**Hand-over note: autonomous vacuum sweeper robot**

I visited a maker of floor-care machines that sells and leases to cleaning contractors. Their crews are short of night staff, and want a robot that vacuums and sweeps hotel corridors, offices and halls. A cleaner walks it round a route once, and afterwards it repeats the route alone. They plan 4,000 a year. It is an upper-middle product: cost matters, but breakdowns on lease cost them more.

**Size and handling**
- Ready to work alone: at most 520 mm long, 510 wide and 720 high. At most 38 kg.
- Staff lift it into vans. Any one lifting point must bear 320 N.
- While it is walked round, the hand is at least 800 mm above the floor and 250 mm behind the machine. The handle holds 150 N pushed down along it and a 100 N jerk across it at the hand.

**Cleaning**
- Carpet and hard floor, indoors, level, with door strips up to 5 mm.
- Swept width at least 300 mm, at 0.4 m/s or more.
- 5 kPa of suction. Room for 2.5 litres of dust, up to 1 kg, taken out without setting it free. Crumbs and paper clips must be picked up too.
- Cleaners empty it and clear a jam without tools.

**Power**
- Three hours on a charge at an average of 180 W. The customer's chargers are for 25.2 V lithium-ion packs, and crews swap packs between shifts.

**Safety**
- It works near guests. It must notice people and furniture, report a touch, and stop short of a stair edge.
- Emergency stop to IEC 60947-5-1 and 60947-5-5. Everything that turns must stop when the dust compartment is opened, and a child's finger (IEC 61032) must not reach the fan.

Processes and suppliers are open.

# The design

**What the brief comes down to**

Three hours at 180 W is 540 Wh, or 21.4 Ah at 25.2 V. I design for 32 kg, so 320 N on one grip means the whole machine hangs from it. Six hard contacts on an uneven floor would leave some in the air, so the drive needs springs.

**Design decisions**

1. **Drive wheels amidships, four casters round them.** The axle lies 228 mm behind the nose and 241 ahead of the rear, so the robot turns on the spot in a circle of 0.6 m. Wheels at the rear would swing the nose through a much wider arc.

2. **Each drive wheel on a sprung arm.** A 5 mm strip under both front casters lifts the chassis by 5 × 211/322 = 3.3 mm at the axle, and rigid wheels would lose the floor. The arms let a wheel rise 7 and drop 16.5. Each spring presses with about 177 N. Its lever of 52 against 100 mm gives 92 N, and the unit's own weight brings the tyre to about 108 N.

3. **50 W gear motors that can be pushed backward.** I allow 25 N for rolling on carpet and 11 N of brush drag. Two motors at 2 N m on wheels of 68 mm radius give 59 N, and 70 rpm gives 0.5 m/s. The wheel shaft has two 6001 bearings of its own. If the machine is set down on one tyre, the outer bearing sees 320 × 25.7/13 = 630 N, which a gearbox shaft shouldn't carry.

4. **A floating brush deck.** A brush fixed to the chassis would dig in or lift as the casters cross a strip. The deck hangs on two steel links and rests on two gauge wheels; the brush can move 8 mm each way. Slots set the wheels 2 mm up or down, which is 1.1 at the bristles. The brush is 54 mm across and 340 long. A dog drives its left end, and it pulls out to the right by hand.

5. **Litter and dust kept apart.** If air alone had to lift paper clips, it would need a stronger fan and more battery. The brush throws litter over its top into a drawer, and air takes the dust.

6. **The bag ahead of the fan.** Air runs through hose, bag, foam, blower, fine filter and grille, so the impeller sees filtered air. The bag's room is π × 0.075² × 0.183 m, about 3.2 litres. At 5 kPa the chamber's end wall feels up to 5,000 × π × 0.085² = 113 N, so a stud near its middle backs up the three rim screws. Slots 4 mm wide guard the impeller.

7. **A sheet steel frame under plastic skins.** A structural moulding would need deep ribs and a costly tool for every change. The chassis is 3 mm S355 with legs folded down for arms and deck; uprights, shelf and head plate are 2 mm DC01. With 320 N at y 120, each grip's M6 bolt takes 170 N into the head plate and its foot screw 150 N.

8. **A handle that slides, tilts and folds.** Left standing, the bow would reach 732 mm with the tubes in, so it folds over the head. With 300 mm of slide but no tilt, the hand would be at most about 140 mm behind the machine, even with the bow laid right back. A 22 degree tilt, with the bow in line with the tubes, puts it 320 mm behind and 901 mm up.
   - Tilt lock: 100 N at 864 mm is 86 N m. Two steel teeth at 58 mm radius take about 740 N each; on 8 × 5 mm that is 19 MPa of shear.
   - Slide lock: 150 N on one 5 mm pin is 8 MPa.
   - Bow lock: 100 N at 157 mm is 16 N m, held by a sintered bar between ten moulded teeth in each knuckle.

9. **Sensing before touching.** Lidar and a depth camera slow the robot. The bumper has only 8 mm of travel, so it reports contact and no more. Two cliff sensors look down 86 mm ahead of where the trailing front casters touch, and two more 138 mm ahead of the drive wheels. With friction of 0.35, 216 N on the tyres brakes at 2.4 m/s², so 0.5 m/s takes 53 mm and leaves 33 for reaction. The stop button's two contacts open two relays in series; a reed switch at the bag door opens the first.

10. **A pack that slides in from the rear.** The bought pack holds 23.7 Ah. It meets a blind-mating socket, and a steel bar swings down behind it. The drive and power boards lie behind the bumper, which comes off alone. Wheel leads hang in short loops through grommets; two looms rise through the shelf, one to computer and head, one to blower and rear panel.

**Making it at 4,000 a year**

- Frame, arms, links, brackets: laser cut, most of them bent, with clinch nuts in the frame, so there are no press tools to pay off.
- Covers: injection moulded ABS, mostly 3 mm walls with draft; bumper and head in PC-ABS for knocks.
- Wheel hubs, knuckles, grips, bow: moulded PA6-GF30. The bow is two like halves, welded.
- Shafts, bearing housings, posts: turned. Hub inserts and lock bars: sintered.
- Drawer and its rail: sawn from ABS profile, with moulded ends cemented on the drawer.
- Handle tubes: sawn 6063-T6, drilled and anodised.
- Bought: motors, blower, casters, pack, sensors, computer, screen, hose, filter, bag.

**Putting it together and keeping it running**

1. Fit casters, posts and cliff sensors to the chassis.
2. Hang the finished brush deck, then the wheel units.
3. Add battery bay, boards, handle feet, pedal and lower uprights.
4. Add bumper carrier, lidar deck, shelf, upper uprights, suction unit, computer and head plate; lay the looms, except the head's own.
5. Fit base cover, rear panel, head, hose, bag chamber, hood, foam filter, bag and bumper.
6. Slide in the handle; fit fine filter, grille, bag door, battery and battery door; test every stop input.

Brush, drawer, bag, filter and battery all come out by hand.

**Check against the brief**

- Size: met, 469 × 461 × 653 mm over buffers, pedal and stop button, against 520 × 510 × 720.
- Mass: met on estimate. Design mass is 32 kg; the pieces may add up to 34, against 38.
- Width and speed: met, 340 mm and 0.5 m/s, against 300 and 0.4.
- Three hours: met at 180 W by a new pack, 597/180 = 3.3 h, if 25.2 V is its nominal voltage. If it is six cells' full charge, 23.7 × 21.6/180 = 2.8 h misses. The buyer must say which; ageing below 540/597 = 90% also asks for a larger pack. Blower and brush motor are rated at 200 W together, so the controller runs the fan below its rating; average draw to be tested.
- Suction, litter pick-up, 1 kg in the bag and its removal without dust: to be tested. Bag room: met, 3.2 litres against 2.5.
- Hand position: met, 901 mm up against 800, and 320 behind against 250. A 100 N jerk at the hand: not met, for the robot tips first. Handle loads: low in the steel; the plastic knuckles, sleeves and bow are to be tested.
- 320 N on one grip: to be tested, for the foot screw holds in plastic. At 34 kg the load would be 334 N. A sudden lift can double that, and a grip that breaks drops the machine on someone's feet, so each grip must pass at 2 × 334 = 668 N.
- 5 mm strips: wheel travel suffices; crossing to be tested.
- Repeating a route, noticing people, stair edge, touch, stop circuit, finger probe: to be tested. Nothing at the rear senses people, touch or a stair edge; it needs sensors there before it reverses or turns on the spot alone. The drawer needs a switch, for the brush can turn with it out. The stop button's maker must prove IEC 60947-5-1 and 60947-5-5.
- Tool-free emptying and clearing of the brush, and a 25.2 V pack swapped by hand: met. A jam inside the hose: not met, for taking the hose off needs tools. Both its ends must come within reach and off by hand; how the covers open for that, and whether the new joints leak suction, has to be worked out. Cost: not costed; quotes are needed. Life on lease: not shown; an endurance run must precede release.

Weak spots: there is no parking brake, so it suits level floors only. About 60 mm along a wall stays unswept; unless the buyer leaves edges to his crews, it needs a side brush. A hard, low hit can close the bumper switch again, so the controller latches its first opening.

One I don't accept: with the weight over the axle and 216 N of it on sprung tyres, a level push of (314 − 216) × 0.111/0.901 = 12 N at the hand lifts the rear casters, and 314 × 0.111/0.901 = 39 N tips it over forward. A 100 N jerk across the leaning handle pushes 85.3 N forward and 52.2 N up, 0.561 m behind the axle. To stand it, the robot needs supports that swing out with the handle and touch at least (85.3 × 0.901 + 52.2 × 0.561)/(314 − 52.2) = 0.41 m ahead of the axle. The same jerk backward asks for (85.3 × 0.901 + 52.2 × 0.561)/(314 + 52.2) = 0.29 m behind it, and one sideways for 100 × 0.901/314 = 0.29 m to each side of the middle; where the weight really lies with the handle out must be measured first. Such supports reach 0.18 m past the nose, 0.05 m past the rear and 0.06 m past each side, so they must fold in when the robot works alone; how they fold, lock and clear the bumper and wheels has to be worked out.

The model below still lacks these supports, the hose that comes off by hand, the rear sensors and the drawer's switch. I hold back its release until all are in and the grips and the endurance run have passed.

design.py (build123d, millimetres) builds the pieces and their assembly, and ends with product, the parts list, where each made piece names the folder of its shop programs. Its other words: bodies: what moves as one, the first standing still; joins: how the copies of a body hold; joints: a tree, each at 0 in the pose drawn; stops: copies that meet at the end of a range; couples: gears, screws, belts and cables; followers: pushed along until they touch; rolls: how it runs on the floor; springs: their two ends; cables: drawn only; order: each copy with the way it comes from, and how far; show: about six seconds of the product at work; along: threaded on before the wire is fixed; bends: pressed aside as the other moves; carries: the load of its use; yearly: how many are made in a year; spec: the ratings, loads, sizes and flows of such a product; drives: what moves each axis; harnesses: wires and cables with their ends, holds and runs, cut to length; tolerances: datums, sizes and fits that matter, by piece. Part 1 of 6:

FILE: design.py
"""Autonomous vacuum sweeper. +x is its rear, -y its left side; the origin is on the floor between the drive wheels."""
from functools import cache
from math import cos, pi, radians, sin, sqrt, tan

from build123d import *


# ---- Skin
WALL = 3
SKIRT_Z, CREASE_Z, WAIST_Z, BAND_Z, BROW_Z = 68, 220, 287, 502, 509
FLOOR_Z, RIM_Z, TOP_Z = 524, 530, 648
BUMPER_Z, DECK_Z = 22, 218
# Rows of a cover: height, x of the crowned face, its radius, corner radius, half width at x = 0
HOOD = ((WAIST_Z, -219, 700, 85, 209), (400, -186, 700, 88, 204), (BROW_Z, -125, 700, 92, 193))
BACK = ((WAIST_Z, 218, 600, 65, 171), (400, 212, 600, 61, 165), (BROW_Z, 206, 600, 56, 159))
BASE = ((SKIRT_Z, 235, 750, 62, 224), (CREASE_Z, 233, 750, 60, 221))
BUMPER = ((BUMPER_Z, -228, 900, 76, 227), (209, -221, 850, 80, 223), (DECK_Z, -210, 839, 69, 212))
DECK = ((DECK_Z - WALL, -191.2, 800, 58, 196.2), (DECK_Z + 2, -191, 800, 58, 196))
RIM = ((BROW_Z, -126, 700, 92, 194), (RIM_Z - 5, -118, 700, 90, 193), (RIM_Z, -110, 700, 86, 190))
RIM_BACK = ((BROW_Z, 207, 600, 56, 160), (FLOOR_Z, 204, 600, 54, 158))
DISH = ((FLOOR_Z, -98, 700, 70, 168), (RIM_Z + 1, -101, 700, 74, 174))
SIDE_TAPER, SEAM_GAP = 1.5, 0.8
LAP, TONGUE, LEDGE_RIB = 6, (1.95, 1.4), (4, 84, 5)  # the hood's rear edges stand in grooves of the rear panel, and ribs back its lower edges
ARCH_R, BUMPER_ARCH_R = 79, 79
BUMPER_FLANGE, BUMPER_SEAM_X = 21, -183
BAND_END_X, BAND_END_Y, BACK_BAND_X = 88, 82, 160
SLOT_WALL = ((-21, 193), (-72, 131), (-108, 60))
DOOR_AT, DOOR_TILT, DOOR_R, DOOR_CROWN = (-173.5, 0, 412), 20, 120, 6
DOOR_SEAT, DOOR_HOLE_R, DOOR_LINER = 18, 88, 13.5
WELL_UP, WELL_R, KNOB_R = 27, 48, 22
GRILLE_AT, GRILLE_YAW, GRILLE_R, GRILLE_SEAT = (194, -94, 368), 22, 56, 7
GRILLE_NOTCHES = (73, 125, 253)
LUG_W, LUG_OUT, LUG_TURN = 16, 5, 25  # bayonets of door and grille
SWITCH_AT, CHARGER_AT = (204, 0, 364), (186, 98, 378)
HATCH_HALF, HATCH_Z, FINGER_Y = 62, (112, 214), 36
BUFFER_Y, BUFFER_Z, BUFFER_X = -126, 95, 241
REAR_SLOT = (147, 158, 142, 157)
POCKET_X, POCKET_W = (103, 189), 39.5
STOP_X, STOP_WELL_R, STOP_WELL_Z = -37, 39, 620
HEAD_SEAM_X, NECK_X = -14, 23
CAP = ((-121, 70), (NECK_X, 92))
CONSOLE = ((58, 96), (104, 137), (158, 144), (186, 110), (196, 40))
CAMERA_Z, CAMERA_FOOT_X, WINDOW_TOP = 594, -94, TOP_Z - WALL - 0.1
GRIP_X, GRIP_LEAN, GRIP_W = 3, 21, 30
GRIP_SCREW, GRIP_BOLT, GRIP_WEB = (GRIP_X, 182), (-37, 65), (TOP_Z - 20, TOP_Z - 17)
SCREEN_U, SCREEN = -74, (86, 154)
START_U, START_D, KEY_U, KEY_Y, LEGEND_U = -4, 21, -6, 46, -18
CLIP_Y, RIM_TAB, WING_HOLE = 63, (215, 25), (175, 305)

# ---- Handle
PIVOT, LEAN, TUBE_Y, SEAM_AHEAD = (111, 0, 164), 9.5, 189, 31
TILT, STROKE, BOW_SWING = 22, 300, 145
OUTER_D, INNER_D, TUBE_WALL = 30, 22, 1.5
OUTER_S, INNER_S, SLEEVE_S, COLLAR_S = (-50, 308), (-36, 368), (276, 368), (311, 345)  # along the tube from the pivot
SOCKET_TOP, PISTON_TOP, PEG_S, BOLT_S, SECTOR_S = 40, 8, -33, -43, (-16.5, 30)
PISTON_PIN_S, KNUCKLE_PIN_S = -14, 356
COLLAR_PIVOT, COLLAR_INSIDE, COLLAR_SWING, COLLAR_SPRING_S, COLLAR_SEATS = (13, 325), 21.2, 11.8, 316, (16.6, 22.2)
LOCK_S, LOCK_D, LOCK_SEAT, LOCK_STEPS = 340, 5, (4.9, 9.8), (0, STROKE)
LOCK_HOLE_D, LOCK_HOLES = 6, [LOCK_S + 0.3 - step for step in LOCK_STEPS]  # the pin's tip rises 0.4 as it swings out
LOCK_PIN_L, LOCK_RAMP, PIVOT_HOLES = 10.5, 35, (2.95, 3.1)  # the pivot pin is tight in the sleeve and free in the collar
KNUCKLE_S, KNUCKLE_R, SLEEVE_D, SLEEVE_TAPER = 407, 25, 38, 16
BOW_SLOPE, BOW_REACH, BOW_SECTION, DRUM_Y = 27, 157, (11.5, 14), (161, 186)
BOW_LUG, KNUCKLE_TEETH, KNUCKLE_FLOOR, BUTTON_TRAVEL = (18.9, 21.8, 3), 10, (0.5, 3), 4
BAR_R, BAR_HUB_R, BAR_W, BAR_T = 18, 9.6, 5, 8
STEM_L, STEM_FILLET, STEM_CORES, TUBE_MOUTH = 43, 1.5, ((1.7, 5.3), (8.5, 11)), 20.4
WELD_STEP, WELD_LIP, WELD_MELT, WELD_TRAP = 1.6, 2, 0.24, (0.9, 0.6)  # the bow's shear joint

# ---- Wheels
WHEEL_R, WHEEL_W, WHEEL_Y, RIM_R = 68, 28, 190, 56
TREADS = 30

# ---- Inside and underside
T2, T3, T5 = 2, 3, 5  # sheet thicknesses
BOSS_D, PILOT = 8.6, 3.4  # for 4.2 thread-forming screws
BEARING_FIT = 0.006  # k5 seats, on the diameter
NUT4, NUT3, STUD4, SPIGOT_D, CLEAR4 = 5.4, 4.2, 4, 7.1, 5  # holes for clinch nuts, studs and standoffs, and for an M4 screw to pass


def pairs(*spots):
    """Each spot on the left and on the right."""
    return [(x, s * y, *rest) for x, y, *rest in spots for s in (-1, 1)]


CHASSIS_Z, CARRIER_Z, GUIDE_TOP, SHELF_Z, HEAD_PLATE_Z = 110, 201, 207, 282, 507
DECKING, UPPER_Z = CHASSIS_Z + T3, SHELF_Z + T2
CHASSIS_Y, CHASSIS_LEG, CHASSIS_HEM = 169, (-116, 50), 54
UPRIGHT_Y, BULKHEAD_X, BULKHEAD_Y = 127, 56, 162
BRACE_X, BRACE_SCREWS = 82, [(s * 114, z) for s in (-1, 1) for z in (190, 264)]
FOOT_SCREWS, SHELF_SCREWS = pairs((-30, 115), (62, 115)), pairs((-18, 141), (20, 141))
BULKHEAD_SCREWS, PLATE_SCREWS = pairs((70, 153)), pairs((-65, 115), (15, 115), (44, 100))
COVER_SCREWS = pairs((18, 195), (66, 195), (201, 72))
HOOD_SCREWS = [(s * 111, v) for s in (-1, 1) for v in (-16, 16)]
STAYS, STAY_REACH = [(192, -14), (192, 42), *pairs((80, WING_HOLE[0]))], 16  # two under the rear panel's middle, and one at each wing
STAY_PINS = [(x - STAY_REACH, y) for x, y in STAYS]
PANEL_SCREWS = [(x, y, WING_HOLE[1]) for x, y in STAYS[:2]] + pairs((160, 112, 492))
WING_X, WING_SCREWS = STAYS[2][0], [(y, WING_HOLE[1]) for _, y in STAYS[2:]]
HAND_HOLE = (72, 140, -60, 70)
TRAY_SCREWS = pairs((-72, 95), (100, 160), (8, 95))
SHELL_SCREWS = pairs((112, 118, 586), (156, 116, 563), (8, 72, 628))  # the last pair takes the pull of the grips
CAMERA_SCREWS, SCREEN_SOCKET = pairs((-42, 14)), (-95, 60, -13)
KEYBOARD_SCREWS, KEYBOARD_DEPTH, KEY_H = pairs((-15, 24), (-66, 89)), 11, 5.3

AXLE_Z, ARM_PIVOT, ARM_STOP, ARM_SWING = WHEEL_R, (-100, 63), (-42, 84), (-4, 9.5)  # the wheel rises 7 and drops 16.5
ARM_PAD = (ARM_PIVOT[0], 96)  # with the pivot it takes the 7 N m by which wheel and spring twist the arm
LEVER_FREE, LEVER_PRESSED, STANDOFF_L = 6, 0.7, 14  # a stock V3 leaf changes over 2 to 3 off its body; each is pressed home at a hard stop
DROP_PIN = (-60, 84)  # it trips the switch when the wheel has dropped 12
WASHER_T, SHOULDER_D, SHOULDER_L, PEDAL_SHOULDER_L, LINK_SHOULDER_L = 1.6, 8, 5, 7, 12
ARM_Y = CHASSIS_Y + WASHER_T
ARM_TAB_Z, WHEEL_SPRING = 40, (-48, 143)
GEARBOX_D, GEARBOX_PCD, GEARBOX_PILOT, GEAR_MOTOR_L = 52, 44, 25, 107
SHAFT_D, SHAFT_FLAT, HUB_SEAT, HUB_WASHER = 12, 4, (4.6, 18), (18, 5.5, 2)
INSERT_D, INSERT_COLLAR_D, INSERT_COLLAR, INSERT_FLUTES = 15.4, 19, (10.1, 15.5), 10
HUB_CAP, KNUCKLE_CAP = (11.6, HUB_SEAT[1], 20.5, 25, 22.5), (9.5, 0.4, 8, 15, 0)  # a cap's recess: radius, floor, ledge, mouth, turn
STUB_D, STUB_FLAT, STUB_L, SHAFT_COLLAR, SHAFT_L = 10, 4, 18, (16, 1.5), 34
WHEEL_BEARING, SPACER_L = (12, 28, 8), 5  # 6001-2RS
HOUSING_D, HOUSING_FLANGE, HOUSING_LIP = 35, (54, 5), (24, 2.5)
INNER_SPACER, OUTER_SPACER, PISTON, GUIDE_BUSH = (16, 12.2), (27.8, 24), (26.7, 22.1), (4.4, 8, 16)  # diameters
SHAFT_THREAD, AXLE_THREAD, CASTER_THREAD, GUIDE_THREAD = (5, 0.8, 11), (5, 0.8, 12), (8, 1.25, 16), (4, 0.7, 12)  # size, pitch, depth
STUB_FLAT_END = -2
BEARINGS_L = 2 * WHEEL_BEARING[2] + SPACER_L
CASTERS, CASTER_R, CASTER_TRAIL, CASTER_TOP = pairs((-125, 105), (197, 82)), 25, 14, 62
CASTER_POST_D, CASTER_SEAT = 20, (40, 14)

BUMPER_TRAVEL, CARRIER_BACK, SPRING_SEAT_X, BUMPER_SPRING = 8, -64, -34, (147, 185)
BUMPER_SCREWS = pairs((-85, 205), (-202, 70))
BUMPER_RIBS, BUMPER_RIB_PITCH, BUMPER_RIB_T, BUMPER_RIB_REACH = 6, 8, (1.6, 1.9), 9  # inside the front, over a lip at the lower edge; they reach in from the outer face
PLUGS, PLUG_D, GUIDE_POST_D = pairs((-160, 142)), 24, 14
GUIDES, SLIDER_T = [*PLUGS, *pairs((-92, 150)), (-186, 15)], 2
GUIDE_FOOT, GUIDE_NECK = CARRIER_Z - SLIDER_T, T2 + 2 * SLIDER_T + 0.4
LIDAR_X, LIDAR_Z = -150, 237
LIDAR_SCREWS, LIDAR_PLUG = [(LIDAR_X - 20, 0), (LIDAR_X + 20, 0)], (LIDAR_X, 20)
CLIFFS = pairs((-138, 200, 0), (-197, 105, 90))  # x, y, turn: 138 ahead of each drive wheel, and 86 ahead of where each front caster touches

DECK_PIVOT, DECK_STOP, DECK_SWING, LINK_Y = (42, 63), (42, 88), 6.5, 178
ROLLER_AT, ROLLER_R, TROUGH_R = (115, 27), 27, 28.5
DECK_FRONT, DECK_ROOF, DECK_HEM, DECK_WALL, LINK_FRONT, PARTITION_Y = 60, 54, 12, 2.6, 32, -163.5
DECK_BACK, SKIRT_GAP, SKIRT_T = ROLLER_AT[0] + TROUGH_R + 3, 1, 1.5
SKIRT_LEG, SKIRT_REACH, SKIRT_SCREWS = 10, 8, [(7 + 78 * k, 4.5) for k in range(-2, 3)]
GAUGE_X, GAUGE_Y, GAUGE_R, GAUGE_SET = 170, 134, 16, 2  # a slot sets each gauge wheel 2 up or down, which is 1.1 at the bristles
GAUGE_FOOT_Z, GAUGE_SCREWS = 69, [(124, 3), (140, 3)]
LINK_SCREWS, LATCH_STUDS, LATCH_STOP, LATCH_SWING = [(66, 60), (134, 58.5)], [(97, 27), (75, 27)], (-7, 8), 82
LUG_CORES = [*LINK_SCREWS, (135.2, 53.2)]
CAP_PEG, CAP_KNOB_R, PEG_D, PULL_OUT = (ROLLER_AT[0], 61.5), 19.3, 5, 410
CORE_D, CORE_BORE, CORE_L, CORE_FLOAT, CORE_NOTCH = 32, 27, 340, 0.5, (5, 7)
ROLLER_HUB_D, ROLLER_HUB_L, HUB_FLANGE, HUB_NECK, HUB_BORE, DOG_Z, PULLEY_W = 26.7, 22, 3, 20, 12, -3.5, 11
HUB_END, HUB_Y = HUB_FLANGE + PULLEY_W, (-PARTITION_Y - 0.5, PARTITION_Y + 0.5 + CORE_L + CORE_FLOAT)
DOWEL_HOLE = 2.98  # a press fit for the 3 m6 dowels: drive dog, knuckle pins and piston pins
ROLLER_BEARING, AXLE_D, AXLE_FOOT, AXLE_FLOAT = (8, 16, 5), 10, 1, 0.3  # 688-2RS
BRUSH_MOTOR_AT, BRUSH_MOTOR_Y, PULLEY_TEETH, BELT_PITCH, BELT_CASE_R = (87, 79), -155, (16, 48), 2, 19.2
TRAY_FRONT = ((67.5, DECK_HEM), (67.5, 22), (71.5, 35))  # it clears the tyre by 2 or more, however wheel and deck stand
TRAY_BACK, TRAY_HOOK, TRAY_WALL, TRAY_PEG = ((86, 36), (86, 22), (89.5, DECK_HEM)), (78.5, 51), 1.6, (76, 17.5)
RAIL_X, RAIL_LOW, RAIL_SLOPE, RAIL_PLAY = TRAY_FRONT[2][0], 44, 0.5, 0.4
LIP_T, LIP_GAP, LIP_PITCH, LIP_SLIT = 0.5, 2.5, 10, 1
HOSE_X, HOSE_Y, HOSE_Z, HOSE_BORE, HOSE_D = 110, 100, 69, 32, 37
CUFF_BORE, CUFF_D, CUFF_X = 36, 41, (BULKHEAD_X + 5, BULKHEAD_X + 18)  # the way is narrowest at the deck, 27 across, and no step faces the flow after it

BRACKET_Y, BRACKET_SCREWS = 153, pairs((90, 139), (172, 139))
SECTOR_Y, SECTOR_R, NOTCH_R, NOTCH_W, NOTCH_ANGLE = BRACKET_Y + T3 + WASHER_T, 61, 55, 8, 61.5  # the teeth's load points at the pedal's shaft, and can't lift them
PEDAL_PIVOT, PEDAL_SWING, PEDAL_STOP, PEDAL_SPRING, PEDAL_SPRING_Z = (140, 96), 11, (184, 126), (106, 140), 80
PEDAL_SHAFT_D, TANG_W, TANG_L, TANG_PLAY = 14, 8, T5 - 0.4, 0.15  # two flats at each end of the shaft keep both pawls in step
PEDAL_Z, PEDAL_SEAT, PEDAL_SCREWS = (72, 88), 72, [(179, 179), (197, 179), (194, 198)]

BATTERY_X, BATTERY_HALF, BATTERY_H, BAY_PLAY, LATCH_X = (-40, 199.5), 55, 94, 0.7, 200
BAY_SCREWS, SOCKET_SCREWS = pairs((-20, 70), (165, 70)), pairs((-50, 26))
BAR_PIVOT, BAR_STOP, BAR_SWING = (-69, 160), (-80, 170), 95  # the battery latch lies shut by its weight, and stands open past the upright
LANYARD_HOLE, LANYARD_SCREW, LANYARD_X, EYELET_T = (-80, 140), (-48, 128), 215, 0.8
DOOR_MAGNETS = [(-38, 160), (-12, 160)]  # a push on the finger recess rocks the door off them
BOARD_X, BOARD_Z = (-174, -64), CHASSIS_Z + STANDOFF_L
DRIVE_BOARD_Y, POWER_BOARD_Y = (-130, 10), (20, 130)
DRIVE_BOARD_SCREWS, POWER_BOARD_SCREWS = ([(x, a + 5 + k * (b - a - 10) / spans) for k in range(spans + 1) for x in (BOARD_X[0] + 5, BOARD_X[1] - 5)] for (a, b), spans in ((DRIVE_BOARD_Y, 2), (POWER_BOARD_Y, 1)))
BOARD_SCREWS = DRIVE_BOARD_SCREWS + POWER_BOARD_SCREWS
SMALL_WAY, MIDDLE_WAY, LARGE_WAY = 10, 16, 22  # holes for grommets
MOTOR_WAYS, SWITCH_WAYS = [(-51, -68), (-51, -44), (42, -92)], pairs((-66, 153))
FRONT_WAY, REAR_WAY, HEAD_WAY, UPRIGHT_WAY = (43, 164), (150, 35), (-5, 45), (-25, 470)

CHAMBER_Z, CHAMBER_R, INLET_AT, CHAMBER_GATE, FLUTES, FLUTE_R = 405, 88, (50, 425), (38, 378), 8, 12.5
HOLDER_X, HOLDER_R, HOLDER_SOCKET, INLET_STUDS = 40.5, 79, (38, 42), [(INLET_AT[0], INLET_AT[1] + s * 30) for s in (-1, 1)]
BLOWER_AT, BLOWER_X, BLOWER_R, OUTLET_AT, CASE_R = (-35, 392), (63, 117), 48, (-75, 368), 58
CHAMBER_SCREWS, CASE_SCREWS = [(72, 385), (-48, 464), (8, 328)], [(-85, 448), (22, 346), (-130, 320)]
CHAMBER_STUD = (12, 411)  # it holds the middle of the chamber's end wall on its gasket against the suction; its head lies flush under the blower ring
BLOWER_LEAD, FILTER_DEPTH, CASE_END, GASKET_GROOVE, GASKET_T, GASKET_GAP = (-2, 400), 50, 166, 1.4, 6, DOOR_SEAT - DOOR_LINER
GUARD_R, GUARD_SLOT, GUARD_PITCH = 24.5, 4, 6  # 1,090 mm2 of slots, too narrow for a child's finger (IEC 61032, probe 19)
SENSOR_MAGNET, MAGNET = (-111, 0), (10, 3)
DOOR_SENSOR, DOOR_SENSOR_L, SENSOR_SEAT = (-113, 0), 30, (8.7, 11, 4)  # it opens early in the door's turn, before the lugs are free
COMPUTER_X, COMPUTER_Z, COMPUTER_T = (-75, 25), (312, 402), 38
COMPUTER_SCREWS = [(x, z) for x in (-65, 15) for z in (COMPUTER_Z[0] - 6, COMPUTER_Z[1] + 6)]

# ---- Planes that the pieces are laid out on
HANDLE = Plane(PIVOT, (1, 0, 0), (0, 0, 1)).rotated((0, LEAN, 0))
SEAM = Plane(HANDLE.from_local_coords((-SEAM_AHEAD, 0, 0)), (0, 1, 0), HANDLE.x_dir)
KNUCKLE = HANDLE.from_local_coords((0, 0, KNUCKLE_S))
BOW = Plane(KNUCKLE, (1, 0, 0), (0, 0, 1)).rotated((0, BOW_SLOPE, 0))
PANEL = BOW.offset(6)
DOOR = Plane(DOOR_AT, (0, -1, 0), (-cos(radians(DOOR_TILT)), 0, sin(radians(DOOR_TILT))))
GRILLE = Plane(GRILLE_AT, (0, 1, 0), (1, 0, 0)).rotated((0, 0, -GRILLE_YAW))
CHARGER = Plane(CHARGER_AT, (0, 1, 0), (1, 0, 0)).rotated((0, 0, GRILLE_YAW))
SWITCH = Plane(SWITCH_AT, (0, 1, 0), (1, 0, 0))
GRIP = Plane((GRIP_X, 0, RIM_Z), (1, 0, 0), (0, 0, 1)).rotated((0, -GRIP_LEAN, 0))
CAMERA_LEAN = (CAMERA_FOOT_X - CAP[0][0] - 1) / (TOP_Z - WALL - FLOOR_Z)
CAMERA = Plane((CAMERA_FOOT_X - CAMERA_LEAN * (CAMERA_Z - FLOOR_Z), 0, CAMERA_Z), (0, -1, 0), (-1, 0, -CAMERA_LEAN))
SKIRT = Plane((DECK_BACK, 0, DECK_HEM), (0, 1, 0), (ROLLER_AT[1] + 1 - DECK_HEM, 0, 0.41))
SIDES = (-1, 1)
CUT, COMMON = Mode.SUBTRACT, Mode.INTERSECT


def level(z):
    return Plane.XY.offset(z)


def across(x):
    """Sketches in (y, z); the normal points to the rear."""
    return Plane.YZ.offset(x)


def side(y):
    """Sketches in (x, z); the normal points to the left."""
    return Plane.XZ.offset(-y)


def polar(r, angle, about=(0, 0)):
    return (about[0] + r * cos(radians(angle)), about[1] + r * sin(radians(angle)))


def both(points):
    """The points and their mirror images, in order round an outline."""
    return [*points, *((x, -y, *r) for x, y, *r in reversed(points) if y)]


# ---- Sketches and features
def outline(plane, points, radius=0):
    """A polygon with round corners; a third number at a corner is that corner's own radius."""
    if sum(a[0] * b[1] - a[1] * b[0] for a, b in zip(points, [*points[1:], points[0]])) < 0:
        points = points[::-1]
    spots, corners = [Vector(*p[:2]) for p in points], []
    for k, (spot, point) in enumerate(zip(spots, points)):
        r = point[2] if len(point) > 2 else radius
        back, on = (spots[k - 1] - spot).normalized(), (spots[(k + 1) % len(spots)] - spot).normalized()
        half = abs(radians(back.get_angle(on))) / 2
        corners.append([spot + back * r / tan(half), spot + (back + on).normalized() * (r / sin(half) - r), spot + on * r / tan(half)] if r else [spot])
    with BuildSketch(plane) as sketch:
        with BuildLine():
            for k, corner in enumerate(corners):
                Line(corners[k - 1][-1], corner[0])
                if len(corner) > 1:
                    ThreePointArc(*corner)
        make_face()
    return sketch.sketch


def oblong(plane, u0, u1, v0, v1, radius=0):
    return outline(plane, [(u0, v0), (u1, v0), (u1, v1), (u0, v1)], radius)


def discs(plane, spots, d, bore=0):
    with BuildSketch(plane) as sketch:
        with Locations(*spots):
            Circle(d / 2)
            if bore:
                Circle(bore / 2, mode=CUT)
    return sketch.sketch


def disc(plane, d, bore=0):
    return discs(plane, [(0, 0)], d, bore)


def slot(plane, a, b, width):
    with BuildSketch(plane) as sketch:
        SlotCenterPoint(((a[0] + b[0]) / 2, (a[1] + b[1]) / 2), a, width)
    return sketch.sketch


def holes(plane, spots, d, depth):
    extrude(discs(plane, spots, d), depth, mode=CUT)


def bosses(plane, spots, d, height, taper=1, mode=Mode.ADD):
    """Round bosses that narrow from the plane by their draft."""
    end = d / 2 - abs(height) * tan(radians(taper))
    with Locations(*(plane * Pos(*spot) * Rot(0 if height > 0 else 180, 0, 0) for spot in spots)):
        Cone(d / 2, end, abs(height), align=(Align.CENTER, Align.CENTER, Align.MIN), mode=mode)


def pilots(plane, spots, depth):
    """Drafted holes for thread-forming screws."""
    bosses(plane, spots, PILOT, depth, 0.6, CUT)


def spin(points, plane=Plane.XY, mode=Mode.ADD):
    """Revolves (radius, height) points about the plane's normal."""
    revolve(outline(Plane(plane.origin, plane.x_dir, -plane.y_dir), points), Axis(plane.origin, plane.z_dir), mode=mode)


def plan(row, end, inset, taper):
    """A cover's outline at one height: crowned face, two corners, and sides that run on to x = end."""
    z, tip, crown, corner, half = row
    way, out, along = (1 if tip > 0 else -1), Vector(polar(1, 90 - taper)), Vector(polar(1, -taper))
    middle, start = Vector(abs(tip) - crown, 0), Vector(0, half) - out * corner
    gap = (start - middle).dot(out)
    centre = middle + out * gap + along * sqrt((crown - corner) ** 2 - gap ** 2)
    ray, r = (centre - middle).normalized(), corner - inset
    flank = centre + out * r
    points = [flank + along * ((way * end - flank.X) / along.X), flank, centre + (out + ray).normalized() * r, centre + ray * r]
    p = both([(way * v.X, v.Y) for v in points] + [(tip - way * inset, 0)])[::-way]
    with BuildSketch(level(z)) as sketch:
        with BuildLine():
            for k in (1, 3, 5):
                ThreePointArc(*p[k:k + 3])
            Polyline(p[7], p[8], p[0], p[1])
        make_face()
    return sketch.sketch


@cache
def body(rows, end, inset=0, taper=SIDE_TAPER, ruled=False):
    with BuildPart() as part:
        loft([plan(row, end, inset, taper) for row in rows], ruled=ruled)
    return part.part


def beyond(plane, reach=900):
    """Cuts away all that lies on the side to which the plane's normal points."""
    extrude(oblong(plane, -reach, reach, -reach, reach), reach, mode=CUT)


def mirrored(piece):
    with BuildPart() as part:
        add(piece.mirror(Plane.XZ))
    return part.part


def lug_outline(plane, r, width, out, turn):
    with BuildSketch(plane) as sketch:
        with PolarLocations(r + out / 2 - 1, 3, 90 + turn):
            Rectangle(out + 2, width)
    return sketch.sketch


def lugs(plane, r, height, width=LUG_W, out=LUG_OUT, turn=0, mode=Mode.ADD):
    """Three bayonet lugs on a circle, or the notches that pass them."""
    extrude(lug_outline(plane, r, width, out, turn), height, taper=1, mode=mode)


@cache
def ramped_lugs(z, r, height):
    """Each lug leads in by a ramp that draws the gasket tight"""
    with BuildPart() as part:
        lugs(level(z), r, height)
        for k in range(3):
            ramp = outline(Plane.XZ.rotated((0, 0, 120 * k)), [(1, z + height), (LUG_W / 2 + 1, z + height), (LUG_W / 2 + 1, z + 0.9)])
            extrude(ramp, -2 * r, mode=CUT)
    return part.part


def cap_windows(recess, low, mode):
    """Two windows in a recess's wall, moulded from below, whose upper edges hold a cap's barbs."""
    r, _, ledge, _, turn = recess
    for angle in (turn, turn + 180):
        extrude(oblong(level(ledge).rotated((0, 0, angle)), r - 0.7, r + 3.2, -2.8, 2.8), low - ledge, taper=-3, mode=mode)


def cap_slits(recess, mode):
    r, floor, _, mouth, turn = recess
    for s in SIDES:
        extrude(oblong(level(mouth).rotated((0, 0, turn)), -r - 2, r + 2, s * 2.5, s * 3.5), floor - mouth - 1, taper=-2, mode=mode)


def snap_cap(recess, top, edge):
    """A round cap with two barbed legs"""
    r, floor, ledge, mouth, turn = recess
    with BuildPart() as barbs:
        spin([(r - 1, ledge - 0.1), (r + 0.5, ledge - 0.1), (r + 0.48, ledge - 0.5), (r - 0.4, ledge - 2.3), (r - 1, ledge - 2.3)])
        extrude(oblong(level(floor).rotated((0, 0, turn)), -r - 2, r + 2, -3, 3), mouth - floor, mode=COMMON)
    with BuildPart() as part:
        spin([(0, top), (r - 0.25, top, edge), (r - 0.1, ledge - 0.1), (r - 0.25, floor + 0.1), (r - 1.3, floor + 0.1), (r - 1.5, top - 1.5), (0, top - 1.5)])
        add(barbs.part)
        cap_slits(recess, CUT)
    return part.part


# ---- Base
@cache
def base_body(inset=0):
    """Skirt, sloping shoulder and the two flat cheeks."""
    cheek = [(CREASE_Z, BASE[1][4] - inset), (WAIST_Z, HOOD[0][4] + 3 - inset)]
    with BuildPart() as part:
        extrude(outline(across(-40), [(y, z) for z, y in both(cheek)]), 160)
        beyond(SEAM.offset(-inset))
        add(body((*BASE, (*BACK[0][:4], BACK[0][4] - 3)), -40, inset, 0, True))
        if inset:
            beyond(level(WAIST_Z - inset))
    return part.part


def pockets(z, inset=0):
    r = POCKET_W / 2
    return [slot(level(z), (POCKET_X[0] + r, s * TUBE_Y), (POCKET_X[1] - r, s * TUBE_Y), POCKET_W + 2 * inset) for s in SIDES]


def hatch(x, play=0, swing=0):
    return oblong(across(x), play - HATCH_HALF, HATCH_HALF - play - swing, HATCH_Z[0] + play, HATCH_Z[1] - play, 3)


def rear_slot():
    return oblong(across(210), *REAR_SLOT, 2)


def base_openings(from_below):
    """The tube pockets and the front edges, and from below the wheel arches and the pedal's notch."""
    for pocket in pockets(CREASE_Z + 1):
        extrude(pocket, 70, taper=-0.6, mode=CUT)
    extrude(outline(side(0), [(-60, 130), (-17.5, 130), (0, WAIST_Z + 5), (-60, WAIST_Z + 5)]), 240, both=True, mode=CUT)
    extrude(discs(side(0), [(0, SKIRT_Z - 2)], 2 * ARCH_R), 240, both=True, mode=from_below)
    extrude(oblong(level(SKIRT_Z - 1), 150, 250, 148, 240), 24, taper=3, mode=from_below)


def make_base_cover():
    with BuildPart() as collars:
        for pocket in pockets(CREASE_Z + 2, 2.4):
            extrude(pocket, 70, taper=-0.6)
        add(base_body(WALL / 2), mode=COMMON)
    with BuildPart() as part:
        add(base_body())
        add(base_body(WALL), mode=CUT)
        extrude(outline(level(WAIST_Z - 4), both([(-50, 189), (82, 189, 6), (82, 146, 6), (194, 146, 55)])), 5, mode=CUT)
        add(collars.part)
        base_openings(CUT)
        extrude(hatch(220), 20, mode=CUT)
        extrude(rear_slot(), 20, mode=CUT)
        front, rear, height = LEDGE_RIB
        for s in SIDES:
            rib = [(x, s * (HOOD[0][4] + x * tan(radians(SIDE_TAPER)) - inset)) for x, inset in ((front, 6), (front + 10, 3.5), (rear, 3.5), (rear, 5.5), (front + 10, 5.5), (front, 8))]
            extrude(outline(level(WAIST_Z), rib), height, taper=1)
        holes(level(WAIST_Z), COVER_SCREWS, 5, -WALL)
    return part.part


def finger_recess(wall=0, mode=CUT):
    extrude(slot(across(223.5 - wall), (FINGER_Y, HATCH_Z[0] + 17), (FINGER_Y, HATCH_Z[1] - 15), 16 + 2 * wall), 14, taper=-4, mode=mode)


def make_battery_door():
    with BuildPart() as part:
        extrude(hatch(220, 0.5, 1), 20, taper=0.5)
        add(base_body(WALL), mode=CUT)
        finger_recess(2.5, Mode.ADD)
        bosses(across(LATCH_X + T3), DOOR_MAGNETS, 13.5, 29.5, -0.6)
        bosses(across(LANYARD_X), [LANYARD_SCREW], BOSS_D, 16.5, -0.6)
        add(base_body(), mode=COMMON)
        finger_recess()
        holes(across(LATCH_X + T3), DOOR_MAGNETS, MAGNET[0] + 0.1, MAGNET[1])
        bosses(across(LATCH_X + T3), DOOR_MAGNETS, 9, 230 - LATCH_X - T3, 0.6, CUT)
        pilots(across(LANYARD_X), [LANYARD_SCREW], 15)
    return part.part


def make_rear_buffer():
    with BuildPart() as part:
        extrude(oblong(across(220), BUFFER_Y - 25, BUFFER_Y + 25, BUFFER_Z - 19, BUFFER_Z + 19, 6), BUFFER_X - 220, taper=4)
        fillet(part.faces().sort_by(Axis.X)[-1].edges(), 3)
        add(base_body(), mode=CUT)
    return part.part


def bumper_body(inset=0):
    rows = BUMPER if not inset else (BUMPER[0], (BUMPER[1][0] - inset / 2, *BUMPER[1][1:]), (DECK_Z - inset, *BUMPER[2][1:]))
    return body(rows, 0, inset, SIDE_TAPER, True)


def bumper_ends(mode):
    extrude(outline(side(0), [(-34, 100), (10, 100), (10, 225), (-18, 225)]), 240, both=True, mode=mode)
    extrude(outline(side(0), [(10, 10), (10, WHEEL_R + BUMPER_ARCH_R), (1 - BUMPER_ARCH_R, WHEEL_R + BUMPER_ARCH_R, BUMPER_ARCH_R), (-1 - BUMPER_ARCH_R, 10)]), 240, both=True, mode=mode)


def make_bumper():
    with BuildPart() as seams:
        for s in SIDES:
            extrude(oblong(level(0), BUMPER_SEAM_X - 0.6, BUMPER_SEAM_X + 0.6, s * 160, s * 215), DECK_Z + 1)
        add(bumper_body(0.7), mode=CUT)
    with BuildPart() as posts:
        bosses(level(CARRIER_Z + T2), BUMPER_SCREWS, BOSS_D, 14, -1)
        add(bumper_body(WALL / 2), mode=COMMON)
    with BuildPart() as ribs:  # they stiffen the lower edge, so that a low hit moves the carrier
        (z, nose, crown, *_), (thin, thick) = BUMPER[0], BUMPER_RIB_T
        centre, tip = Plane((nose + crown, 0, z)), crown - BUMPER_RIB_REACH
        spin([(tip, 0), (crown, 0), (crown, WALL), (tip, WALL - 0.2)], centre)
        for h in (WALL / 2 + (k + 1) * BUMPER_RIB_PITCH for k in range(BUMPER_RIBS)):
            spin([(tip, h - thin / 2), (crown, h - thick / 2), (crown, h + thick / 2), (tip, h + thin / 2)], centre)
        add(bumper_body(WALL / 2), mode=COMMON)
    with BuildPart() as part:
        add(bumper_body())
        add(bumper_body(WALL), mode=CUT)
        extrude(plan((DECK_Z - 4, *BUMPER[1][1:]), 10, BUMPER_FLANGE, SIDE_TAPER), 5, mode=CUT)
        bumper_ends(CUT)
        add(seams.part, mode=CUT)
        add(ribs.part)
        fillet(part.faces().filter_by(GeomType.CONE).edges().filter_by(GeomType.CIRCLE, reverse=True), WALL / 4)
        add(posts.part)
        pilots(level(CARRIER_Z + T2), BUMPER_SCREWS, 12)
    return part.part


def slot_wall(z, back):
    """The V-shaped wall behind the lidar and all that lies behind it."""
    return outline(level(z), both([(30 + back, SLOT_WALL[0][1] + 61), *((x + back, y - back / 2, 25) for x, y in SLOT_WALL[1:])]))


def make_lidar_deck():
    under, rise = DECK_Z - WALL, SHELF_Z - DECK_Z + WALL - 0.5
    with BuildPart() as wall:
        extrude(slot_wall(under, 0), rise, taper=1.5)
        extrude(oblong(level(under), -150, -23, -192, 192), rise, taper=1, mode=COMMON)
    with BuildPart() as part:
        add(body(DECK, -22))
        extrude(plan((DECK_Z, *DECK[1][1:]), 0, 2.5, SIDE_TAPER), 3, mode=CUT)
        add(wall.part)
        extrude(slot_wall(under, 3), rise, taper=1.5, mode=CUT)
        bosses(level(DECK_Z), [(LIDAR_X, 0)], 72, LIDAR_Z - DECK_Z - 3, 8)
        bosses(level(under), [(LIDAR_X, 0)], 67, LIDAR_Z - DECK_Z - 3, 8, CUT)
        bosses(level(under), PLUGS, 29, -2, 20)
        bosses(level(under), PLUGS, 16, GUIDE_TOP - under)
        holes(level(DECK_Z), PLUGS, PLUG_D + 0.2, -2)
        bosses(level(DECK_Z), PLUGS, 11, GUIDE_TOP + WALL - DECK_Z, mode=CUT)
        holes(level(GUIDE_TOP), PLUGS, 5, WALL)
    return part.part


def make_deck_plug():
    with BuildPart() as part:
        extrude(disc(Plane.XY, PLUG_D), 2)
    return part.part


# ---- Hood and rear panel
@cache
def hood_body(inset=0):
    with BuildPart() as part:
        add(body(HOOD, 160, inset * 1.05))
        bosses(DOOR.offset(-DOOR_SEAT - inset), [(0, 0)], 2 * (DOOR_R + 1 + inset), 60, -1.5, CUT)
    return part.part


def seam_gaps():
    """Hood and rear panel stand clear of the base cover and of the head."""
    beyond(-level(WAIST_Z + SEAM_GAP))
    beyond(level(BROW_Z - SEAM_GAP))


def band_notch(s, mode=CUT, play=0):
    extrude(outline(side(s * (BAND_END_Y + play)), [(-150, BAND_Z), (BAND_END_X - play, BAND_Z), (BAND_END_X + 1 - play, BROW_Z + 1), (-150, BROW_Z + 1)]), -s * 140, mode=mode)


@cache
def seam_slab(insets, depth, start=0):
    """A slice of the hood's shape ahead of the wings, with one inset at its rear face and another at its front."""
    with BuildPart() as part:
        loft([section(body(HOOD, 160, inset), SEAM.offset(-WALL - start - ahead), mode=Mode.PRIVATE) for inset, ahead in zip(insets, (0, depth))])
    return part.part


def make_hood():
    seat = DOOR.offset(-DOOR_SEAT)
    with BuildPart() as part:
        add(hood_body())
        beyond(SEAM.offset(-WALL - SEAM_GAP - LAP))
        add(seam_slab(TONGUE, LAP, SEAM_GAP))
        add(hood_body(WALL), mode=CUT)
        seam_gaps()
        for s in SIDES:
            band_notch(s)
        extrude(disc(seat, 2 * DOOR_HOLE_R), -WALL, mode=CUT)
        lugs(seat, DOOR_HOLE_R, -WALL, LUG_W + 2, LUG_OUT + 0.5, LUG_TURN, CUT)
        holes(seat, HOOD_SCREWS, 5, -WALL)
        bosses(seat.offset(-WALL), [(LUG_W / 2 + 2.1, DOOR_HOLE_R + 3)], 4, -2.5)  # ends the door's turn
    return part.part


@cache
def make_right_light_band():
    with BuildPart() as part:
        add(body(HOOD, 160, -0.4))
        add(body(HOOD, 160, 2.7), mode=CUT)
        band_notch(1, COMMON, 0.2)
        beyond(across(BAND_END_X - 0.3))
        seam_gaps()
    return part.part


def make_left_light_band():
    return mirrored(make_right_light_band())


@cache
def door_body(inset=0):
    """The domed round door with its finger well and twist knob, about its own axis."""
    r, dome = DOOR_R - inset, DOOR_R ** 2 / (2 * DOOR_CROWN)
    with BuildPart() as part:
        spin([(0, 0.5 - DOOR_SEAT), (r + 0.4, 0.5 - DOOR_SEAT), (r, -1 - inset, 5 - inset), (r - 20, 9), (0, 9)])
        with Locations((0, 0, DOOR_CROWN - dome)):
            Sphere(dome - inset, rotation=(90, 0, 0), mode=COMMON)
        spin([(0, 3 - inset), (KNOB_R - inset, 3 - inset, 5 - inset), (KNOB_R + 2 - inset, -14 - inset, 2 + inset), (WELL_R - 7 + inset, -14 - inset, 6 + inset), (WELL_R + 2 + inset, 12), (0, 12)], Plane((0, WELL_UP, 0)), CUT)
    return part.part


def make_bag_door():
    with BuildPart() as part:
        add(door_body())
        add(door_body(2.6), mode=CUT)
        spin([(100, -DOOR_SEAT), (DOOR_R - 1.4, -DOOR_SEAT), (DOOR_R - 1.5, 2.5 - DOOR_LINER), (100, 2.5 - DOOR_LINER)], mode=CUT)  # weld step
    return part.part


def liner_section():
    r, low = DOOR_HOLE_R - 0.4, -DOOR_SEAT - WALL - 2.7
    return [(0, low), (r - 0.2, low), (r, -DOOR_LINER), (DOOR_R - 1.6, -DOOR_LINER), (DOOR_R - 1.6, 2.5 - DOOR_LINER), (r - 2.5, 2.5 - DOOR_LINER), (r - 2.7, low + 2.5), (0, low + 2.5)]


def make_door_liner():
    low = liner_section()[0][1]
    with BuildPart() as part:
        extrude(disc(level(-DOOR_LINER), 2 * DOOR_R - 3.2, 2 * DOOR_HOLE_R - 3), 2.5)
        lugs(level(2.5 - DOOR_LINER), DOOR_HOLE_R, -2.5, LUG_W + 3, LUG_OUT + 1.5, mode=CUT)
        spin([*liner_section()[:3], (DOOR_HOLE_R - 0.4, 2.5 - DOOR_LINER), *liner_section()[5:]])
        add(ramped_lugs(low, DOOR_HOLE_R - 0.4, 2.7))
        holes(level(1.5 - DOOR_LINER), [SENSOR_MAGNET], MAGNET[0] + 0.2, 1)
    return part.part


@cache
def back_body(inset=0):
    """The rear panel's bulge, its two wings and its three recesses."""
    with BuildPart() as wings:
        add(body(HOOD, 160, 0))
        beyond(SEAM.offset(-inset))
    with BuildPart() as recess:
        bosses(across(150), [(GRILLE_AT[1] + 2, GRILLE_AT[2])], 2 * (GRILLE_R + 2.5 + inset), 80, -2)
        beyond(-GRILLE.offset(-GRILLE_SEAT - inset))
    with BuildPart() as part:
        add(body(BACK, 60, inset))
        if not inset:
            add(wings.part)
        beyond(-SEAM.offset(-WALL - inset))
        add(recess.part, mode=CUT)
        for plane, d in ((SWITCH, 30), (CHARGER, 84)):
            bosses(plane.offset(-inset), [(0, 0)], d + inset * 1.2, 30, -30, CUT)
    return part.part


@cache
def wing_grooves():
    """On each wing a lip, and a longer rib that leads the hood's tongue in behind it"""
    with BuildPart() as part:
        add(body(HOOD, 160, 0))
        beyond(SEAM.offset(-WALL))
        beyond(-SEAM.offset(-WALL - LAP))
        add(seam_slab((1.85, 1.15), LAP), mode=CUT)
        add(seam_slab((3.25, 4.1), LAP + 3))
        add(seam_slab((5.6, 5.2), LAP + 3), mode=CUT)
    return part.part


def wing_wells(grow, mode):
    bosses(across(WING_X + WALL), WING_SCREWS, 7.4 + grow, 24, -0.6, mode)


def make_rear_panel():
    seat = GRILLE.offset(-GRILLE_SEAT - WALL / 2)
    with BuildPart() as posts:
        for x, y, z in PANEL_SCREWS:
            bosses(across(x), [(y, z)], BOSS_D, 40, -0.6)
        add(body(BACK, 60, WALL / 2), mode=COMMON)
    with BuildPart() as wells:
        bosses(across(WING_X), WING_SCREWS, 11.4, 24, -0.6)
        beyond(SEAM.offset(-WALL / 2))
    with BuildPart() as part:
        add(back_body())
        add(back_body(WALL), mode=CUT)
        add([wing_grooves(), wells.part])
        seam_gaps()
        extrude(oblong(level(BAND_Z), BACK_BAND_X, 230, -170, 170), 10, mode=CUT)
        for opening in (disc(seat, 2 * GRILLE_R - 6.4), lug_outline(seat, GRILLE_R - 3.5, LUG_W + 2, LUG_OUT + 1, LUG_TURN), disc(CHARGER.offset(-WALL / 2), 17.4)):
            extrude(opening, 1.7, dir=(1, 0, 0), both=True, mode=CUT)
        holes(SWITCH, [(0, 0)], 16.3, -WALL)
        wing_wells(0, CUT)
        holes(across(WING_X), WING_SCREWS, 4.5, WALL)
        stop = seat.from_local_coords((LUG_W / 2 + 3.9, GRILLE_R))
        bosses(across(stop.X), [(stop.Y, stop.Z)], 4, -4)  # ends the grille's turn
        add(posts.part)
        for x, y, z in PANEL_SCREWS:
            pilots(across(x), [(y, z)], 21 if z < GRILLE_AT[2] else 31)
    return part.part


def make_rear_light_band():
    with BuildPart() as part:
        add(body(BACK, 60, -0.4))
        add(body(BACK, 60, 2.6), mode=CUT)
        extrude(oblong(level(BAND_Z), BACK_BAND_X + 0.2, 230, -170, 170), 10, mode=COMMON)
        seam_gaps()
    return part.part


def sectors(z, grow):
    with BuildSketch(level(z)) as sketch:
        Circle(GRILLE_R - 9.5 + grow)
        with PolarLocations(GRILLE_R / 2, 3, 20):
            Rectangle(GRILLE_R, 12 - 2 * grow, mode=CUT)
        fillet(sketch.vertices(), 5 + grow)
    return sketch.sketch


def make_grille():
    vents = [polar(r, 80 + 120 * k + step * (n - (count - 1) / 2)) for k in range(3) for r, count, step in ((14, 1, 0), (22.5, 3, 26), (31, 4, 21), (39.5, 5, 18)) for n in range(count)]
    r, low = GRILLE_R - 3.9, -GRILLE_SEAT - WALL - 2.5
    with BuildPart() as part:
        spin([(0, 0), (r - 0.3, 0, 1.5), (r, low), (r - 0.9, low), (r - 2, low + 3), (r - 2.2, -2), (0, -2)])
        extrude(sectors(-2, 1.7), -4, taper=8)
        extrude(sectors(0, 0), -4, taper=8, mode=CUT)
        holes(level(-4), vents, 6, -2)
        for angle in GRILLE_NOTCHES:
            extrude(oblong(Plane.XY.rotated((0, 0, angle)), r - 2, r + 1, -2.5, 2.5, 0.5), -1.1, taper=5, mode=CUT)
        add(ramped_lugs(low, r + 0.4, 2.5))
    return part.part

# ---- Head
@cache
def tray_body(inset=0):
    lower = lambda rows: tuple((z - inset * (z > BROW_Z), *rest) for z, *rest in rows)
    with BuildPart() as part:
        add(body(lower(RIM), 160, inset, SIDE_TAPER, True))
        add(body(lower(DISH), 170, -inset), mode=CUT)
        beyond(Plane(SEAM.from_local_coords((0, 344.6)), z_dir=(1, 0, 0.02)).offset(-inset))
        add(body(lower(RIM_BACK), 60, inset))
    return part.part


def door_notch(mode):
    extrude(disc(DOOR.offset(-DOOR_SEAT - 7), 2 * DOOR_R + 2), 30, mode=mode)


def make_head_tray():
    grips = both([GRIP_SCREW])
    with BuildPart() as part:
        add(tray_body())
        add(tray_body(WALL), mode=CUT)
        door_notch(CUT)
        extrude(outline(level(BROW_Z), both([(RIM_BACK[0][1] - 2.5, RIM_TAB[1] + 5), (*RIM_TAB, 4)])), 4.2, taper=10)
        holes(level(FLOOR_Z), [HEAD_WAY], LARGE_WAY, -WALL)
        bosses(level(BROW_Z), TRAY_SCREWS, BOSS_D, FLOOR_Z - BROW_Z - 1, -1)
        pilots(level(BROW_Z), TRAY_SCREWS, 12)
        bosses(level(BROW_Z), grips, 9, RIM_Z - BROW_Z - 1, -0.6)
        holes(level(BROW_Z), grips, 4.6, RIM_Z - BROW_Z)
        for x, y, z in SHELL_SCREWS:  # hollow posts that meet the shell's bosses
            bosses(level(z), [(x, y)], 15, FLOOR_Z - z - 1, -1)
            bosses(level(z - WALL), [(x, y)], 10, FLOOR_Z - z, -1, CUT)
            holes(level(z), [(x, y)], 4.6, -WALL)
        bolts, seat = pairs(GRIP_BOLT), GRIP_WEB[0]  # spacers round the bolts that tie the grips to the frame
        bosses(level(seat), bolts, 14, FLOOR_Z - seat - 1, -1)
        bosses(level(BROW_Z), bolts, 17.4, FLOOR_Z - BROW_Z - 1, -1)
        bosses(level(seat - WALL), bolts, 9, BROW_Z + WALL - seat, -1, CUT)
        holes(level(seat), bolts, 6.8, -WALL)
        holes(level(FLOOR_Z), CAMERA_SCREWS, 4.5, -WALL)
    return part.part


@cache
def shell_body(inset=0):
    """Neck, the saddle under the bow, and the screen console."""
    def inner(z, points, r):
        with BuildSketch(level(z)) as sketch:
            add(outline(Plane.XY, both(points), r))
            if inset:
                offset(amount=-inset)
        return sketch.sketch
    with BuildPart() as saddle:
        loft([inner(FLOOR_Z, [(-8, 76), (44, 127), (140, 136)], 10), inner(630, [(16, 76), (60, 124), (140, 132)], 10)])
        beyond(BOW.offset(-BOW_SECTION[1] - 2 - inset))
    with BuildPart() as console:
        extrude(inner(FLOOR_Z, CONSOLE, 22), 120, taper=1)
        beyond(PANEL.offset(-inset * 1.8))
    with BuildPart() as part:
        extrude(inner(FLOOR_Z, [(-40, 85), (NECK_X + 2.5, 95)], 7), TOP_Z - FLOOR_Z - inset, taper=1)
        add([saddle.part, console.part])
    return part.part


def bezel_outline(z, play=0):
    slope = cos(radians(BOW_SLOPE))
    with BuildSketch(level(z)) as sketch:
        add(outline(Plane.XY, both([((x - PANEL.origin.X) / slope, y) for x, y in CONSOLE]), 22))
        offset(amount=-4.5 - play)
    return sketch.sketch


def shell_front(mode):
    extrude(outline(side(0), [(-135, 520), (HEAD_SEAM_X, 520), (HEAD_SEAM_X - 2, TOP_Z - WALL), (-128, TOP_Z - WALL)]), 105, both=True, mode=mode)


def make_head_shell():
    well = Plane((STOP_X, 0, 0))
    with BuildPart() as posts:
        for x, y, z in SHELL_SCREWS:
            bosses(level(z), [(x, y)], BOSS_D, min(30, TOP_Z - 1 - z), -1)
        beyond(PANEL.offset(-4))
    with BuildPart() as cap:
        extrude(outline(level(TOP_Z - WALL), [(*CAP[0], 16), (*CAP[1], 5), (CAP[1][0], -CAP[1][1], 5), (CAP[0][0], -CAP[0][1], 16)]), WALL, taper=3)
        fillet(cap.edges().group_by(Axis.Z)[-1], 1.5)
    with BuildPart() as part:
        add(shell_body())
        add(shell_body(WALL), mode=CUT)
        shell_front(CUT)
        add(cap.part)
        spin([(0, TOP_Z - 1), (STOP_WELL_R + WALL, TOP_Z - 1), (STOP_WELL_R - 3, STOP_WELL_Z - WALL, 5), (0, STOP_WELL_Z - WALL)], well)
        spin([(0, TOP_Z), (STOP_WELL_R, TOP_Z), (STOP_WELL_R - 5.5, STOP_WELL_Z, 2), (0, STOP_WELL_Z)], well, CUT)
        holes(level(STOP_WELL_Z), [(STOP_X, 0)], 22.3, -WALL)  # IEC 60947-5-1
        extrude(PANEL * bezel_outline(0), -2.5, taper=30, mode=CUT)
        extrude(outline(level(540), both([(64, 86), (100, 100), (180, 100), (187, 55)]), 4), 110, taper=-1, mode=CUT)
        add(posts.part)
        for x, y, z in SHELL_SCREWS:
            pilots(level(z), [(x, y)], 14.5 if x > NECK_X else TOP_Z - WALL - z)
    return part.part


@cache
def window_body(inset=0):
    rows = ((FLOOR_Z, CAMERA_FOOT_X, 65, 84.5), (WINDOW_TOP, CAP[0][0] + 1, 69, 86))
    with BuildPart() as part:
        loft([outline(level(z), both([(x + inset, front - inset, 16 - inset), (HEAD_SEAM_X + 2, rear - inset)])) for z, x, front, rear in rows])
    return part.part


def window_ends(mode):
    extrude(outline(side(0), [(0, 520), (HEAD_SEAM_X - 0.3, 520), (HEAD_SEAM_X - 2.3, TOP_Z - WALL), (0, TOP_Z)]), 100, both=True, mode=mode)
    extrude(outline(side(0), [(-60.5, TOP_Z), (-52.5, GRIP_WEB[0] - 1), (0, GRIP_WEB[0] - 1), (0, TOP_Z)]), 100, both=True, mode=mode)  # for the grips' tongues


def lens_slot(plane, width):
    return slot(plane, (0, -34), (0, 34), width)


def make_camera_window():
    """Black to the eye and clear to infrared: the code camera reads through it."""
    with BuildPart() as part:
        add(window_body())
        add(window_body(2.6), mode=CUT)
        window_ends(CUT)
        extrude(lens_slot(CAMERA.offset(-0.8), 17.3), 3, dir=(1, 0, 0), both=True, mode=CUT)
    return part.part


def make_camera_ring():
    with BuildPart() as part:
        extrude(lens_slot(Plane.XY, 20), 1.2, taper=10)
        extrude(lens_slot(Plane.XY, 16.8), -1.6, taper=1)
        extrude(lens_slot(level(1.2), 14), -2.8, taper=1, mode=CUT)
    return part.part


@cache
def grip_body(inset=0):
    """The arch, or with an inset the channel in it, which is open toward the head."""
    outer = [(56, TOP_Z + 0.8 - inset * 0.75), (172 - inset, TOP_Z - 4 - inset * 0.8, 55 - inset), (189.2 - inset, RIM_Z + WALL), *[(189.2, RIM_Z)] * (not inset)]
    with BuildPart() as part:
        extrude(outline(across(-90), [*outer, (60, RIM_Z)]), 140)
        extrude(outline(GRIP.offset(-20), [(y, x) for x, y in both([(55, GRIP_W / 2 + 1.4 - inset), (195, GRIP_W / 2 - inset)])]), 170, mode=COMMON)
    return part.part


def grip_seat():
    return outline(level(TOP_Z - WALL - 0.5), both([(x, y + 0.6) for x, y in CAP]))


def grip_opening():
    return outline(across(-90), [(50, GRIP_WEB[0] - 0.2), (159, GRIP_WEB[0] - 1.5, 39), (175, RIM_Z - 1), (50, RIM_Z - 1)])


@cache
def make_right_grip():
    """Closed underneath where the fingers lie. A bolt ties its tongue to the head plate, and a screw its foot."""
    low, high = GRIP_WEB
    with BuildPart() as web:
        extrude(outline(across(-90), [(57, low + 0.15), (170, low - 1), (170, high + 0.98), (57, high - 0.13)]), 140)
        add(grip_body(WALL / 2), mode=COMMON)
    with BuildPart() as part:
        add(grip_body())
        add(grip_body(WALL), mode=CUT)
        extrude(oblong(side(186.5), GRIP_X - 4.5, GRIP_X + 4.5, RIM_Z + 1, RIM_Z + 18), 9, taper=1)
        extrude(grip_opening(), 140, mode=CUT)
        add(web.part)
        extrude(grip_seat(), 10, mode=CUT)
        beyond(side(GRIP_BOLT[1] - 7.5))
        holes(level(high), [GRIP_BOLT], 6.6, -4)
        pilots(level(RIM_Z), [GRIP_SCREW], 16)
    return part.part


def make_grip_plate():
    """The nut of the grip's bolt; it lies on the web between the grip's walls"""
    with BuildPart() as part:
        extrude(oblong(Plane.XY, -12.5, 12.5, -7, 7, 2), T5)
        holes(Plane.XY, [(0, 0)], 6, T5)
    return part.part


def make_left_grip():
    return mirrored(make_right_grip())


def keys(z, play=0):
    return [slot(level(z), (KEY_U, s * KEY_Y - 4), (KEY_U, s * KEY_Y + 4), 8 + play) for s in SIDES]


def make_screen_bezel():
    with BuildPart() as part:
        extrude(bezel_outline(0, 1.7), -2.5)
        extrude(oblong(level(-2.5), SCREEN_U - SCREEN[0] / 2, SCREEN_U + SCREEN[0] / 2, -SCREEN[1] / 2, SCREEN[1] / 2, 1), 2.5, taper=-45, mode=CUT)
        holes(level(0), [(START_U, 0)], START_D + 0.6, -2.5)
        for key in keys(0, 0.6):
            extrude(key, -2.5, mode=CUT)
        for s in SIDES:
            extrude(oblong(level(0), LEGEND_U - 1.5, LEGEND_U + 1.5, s * KEY_Y - 4.5, s * KEY_Y + 4.5, 1), -0.5, taper=10, mode=CUT)
        bosses(level(-2.5), KEYBOARD_SCREWS, 6.6, 2.5 - KEYBOARD_DEPTH)
        holes(level(-KEYBOARD_DEPTH), KEYBOARD_SCREWS, 2.3, KEYBOARD_DEPTH - 2.2)
    return part.part


def make_keypad():
    with BuildPart() as part:
        extrude(outline(level(-2.5), both([(-17, 10), (-10, 18), (-10, 30), (-13, 57), (2, 57), (9, 10)]), 2), -1.2)
        bosses(level(-2.5), [(START_U, 0)], START_D, 14.5)
        for key in keys(-2.5):
            extrude(key, 4, taper=2)
        bosses(level(-3.7), [(START_U, 0)], START_D - 5, 13, mode=CUT)
        bosses(level(10), [(START_U, 0)], 6, KEY_H - KEYBOARD_DEPTH - 10)
        bosses(level(-3), both([(KEY_U, KEY_Y)]), 5, KEY_H - KEYBOARD_DEPTH + 3)
    return part.part


def make_start_ring():
    r = START_D / 2
    with BuildPart() as part:
        spin([(r + 0.4, 0), (r + 3.5, 0), (r + 3.2, 12, 1.5), (r + 0.2, 12)])
    return part.part


def make_bow_rest():
    x, z = BOW.from_local_coords((-BOW_REACH, 0, 0)).X, TOP_Z
    with BuildPart() as part:
        extrude(oblong(level(z), x - 27, x - 16.5, -9, 9, 2), 3)
        extrude(oblong(level(z), x - 23.3, x - 20.2, -5.5, 5.5, 1), 3, mode=CUT)
    return part.part


# ---- Handle: tubes, sleeves and pistons stand on the tube's axis, with z = 0 at the pivot and +y outward
def make_outer_tube():
    with BuildPart() as part:
        extrude(disc(level(OUTER_S[0]), OUTER_D, OUTER_D - 2 * TUBE_WALL), OUTER_S[1] - OUTER_S[0])
        holes(across(-20), [(0, BOLT_S)], 4.2, 40)
    return part.part
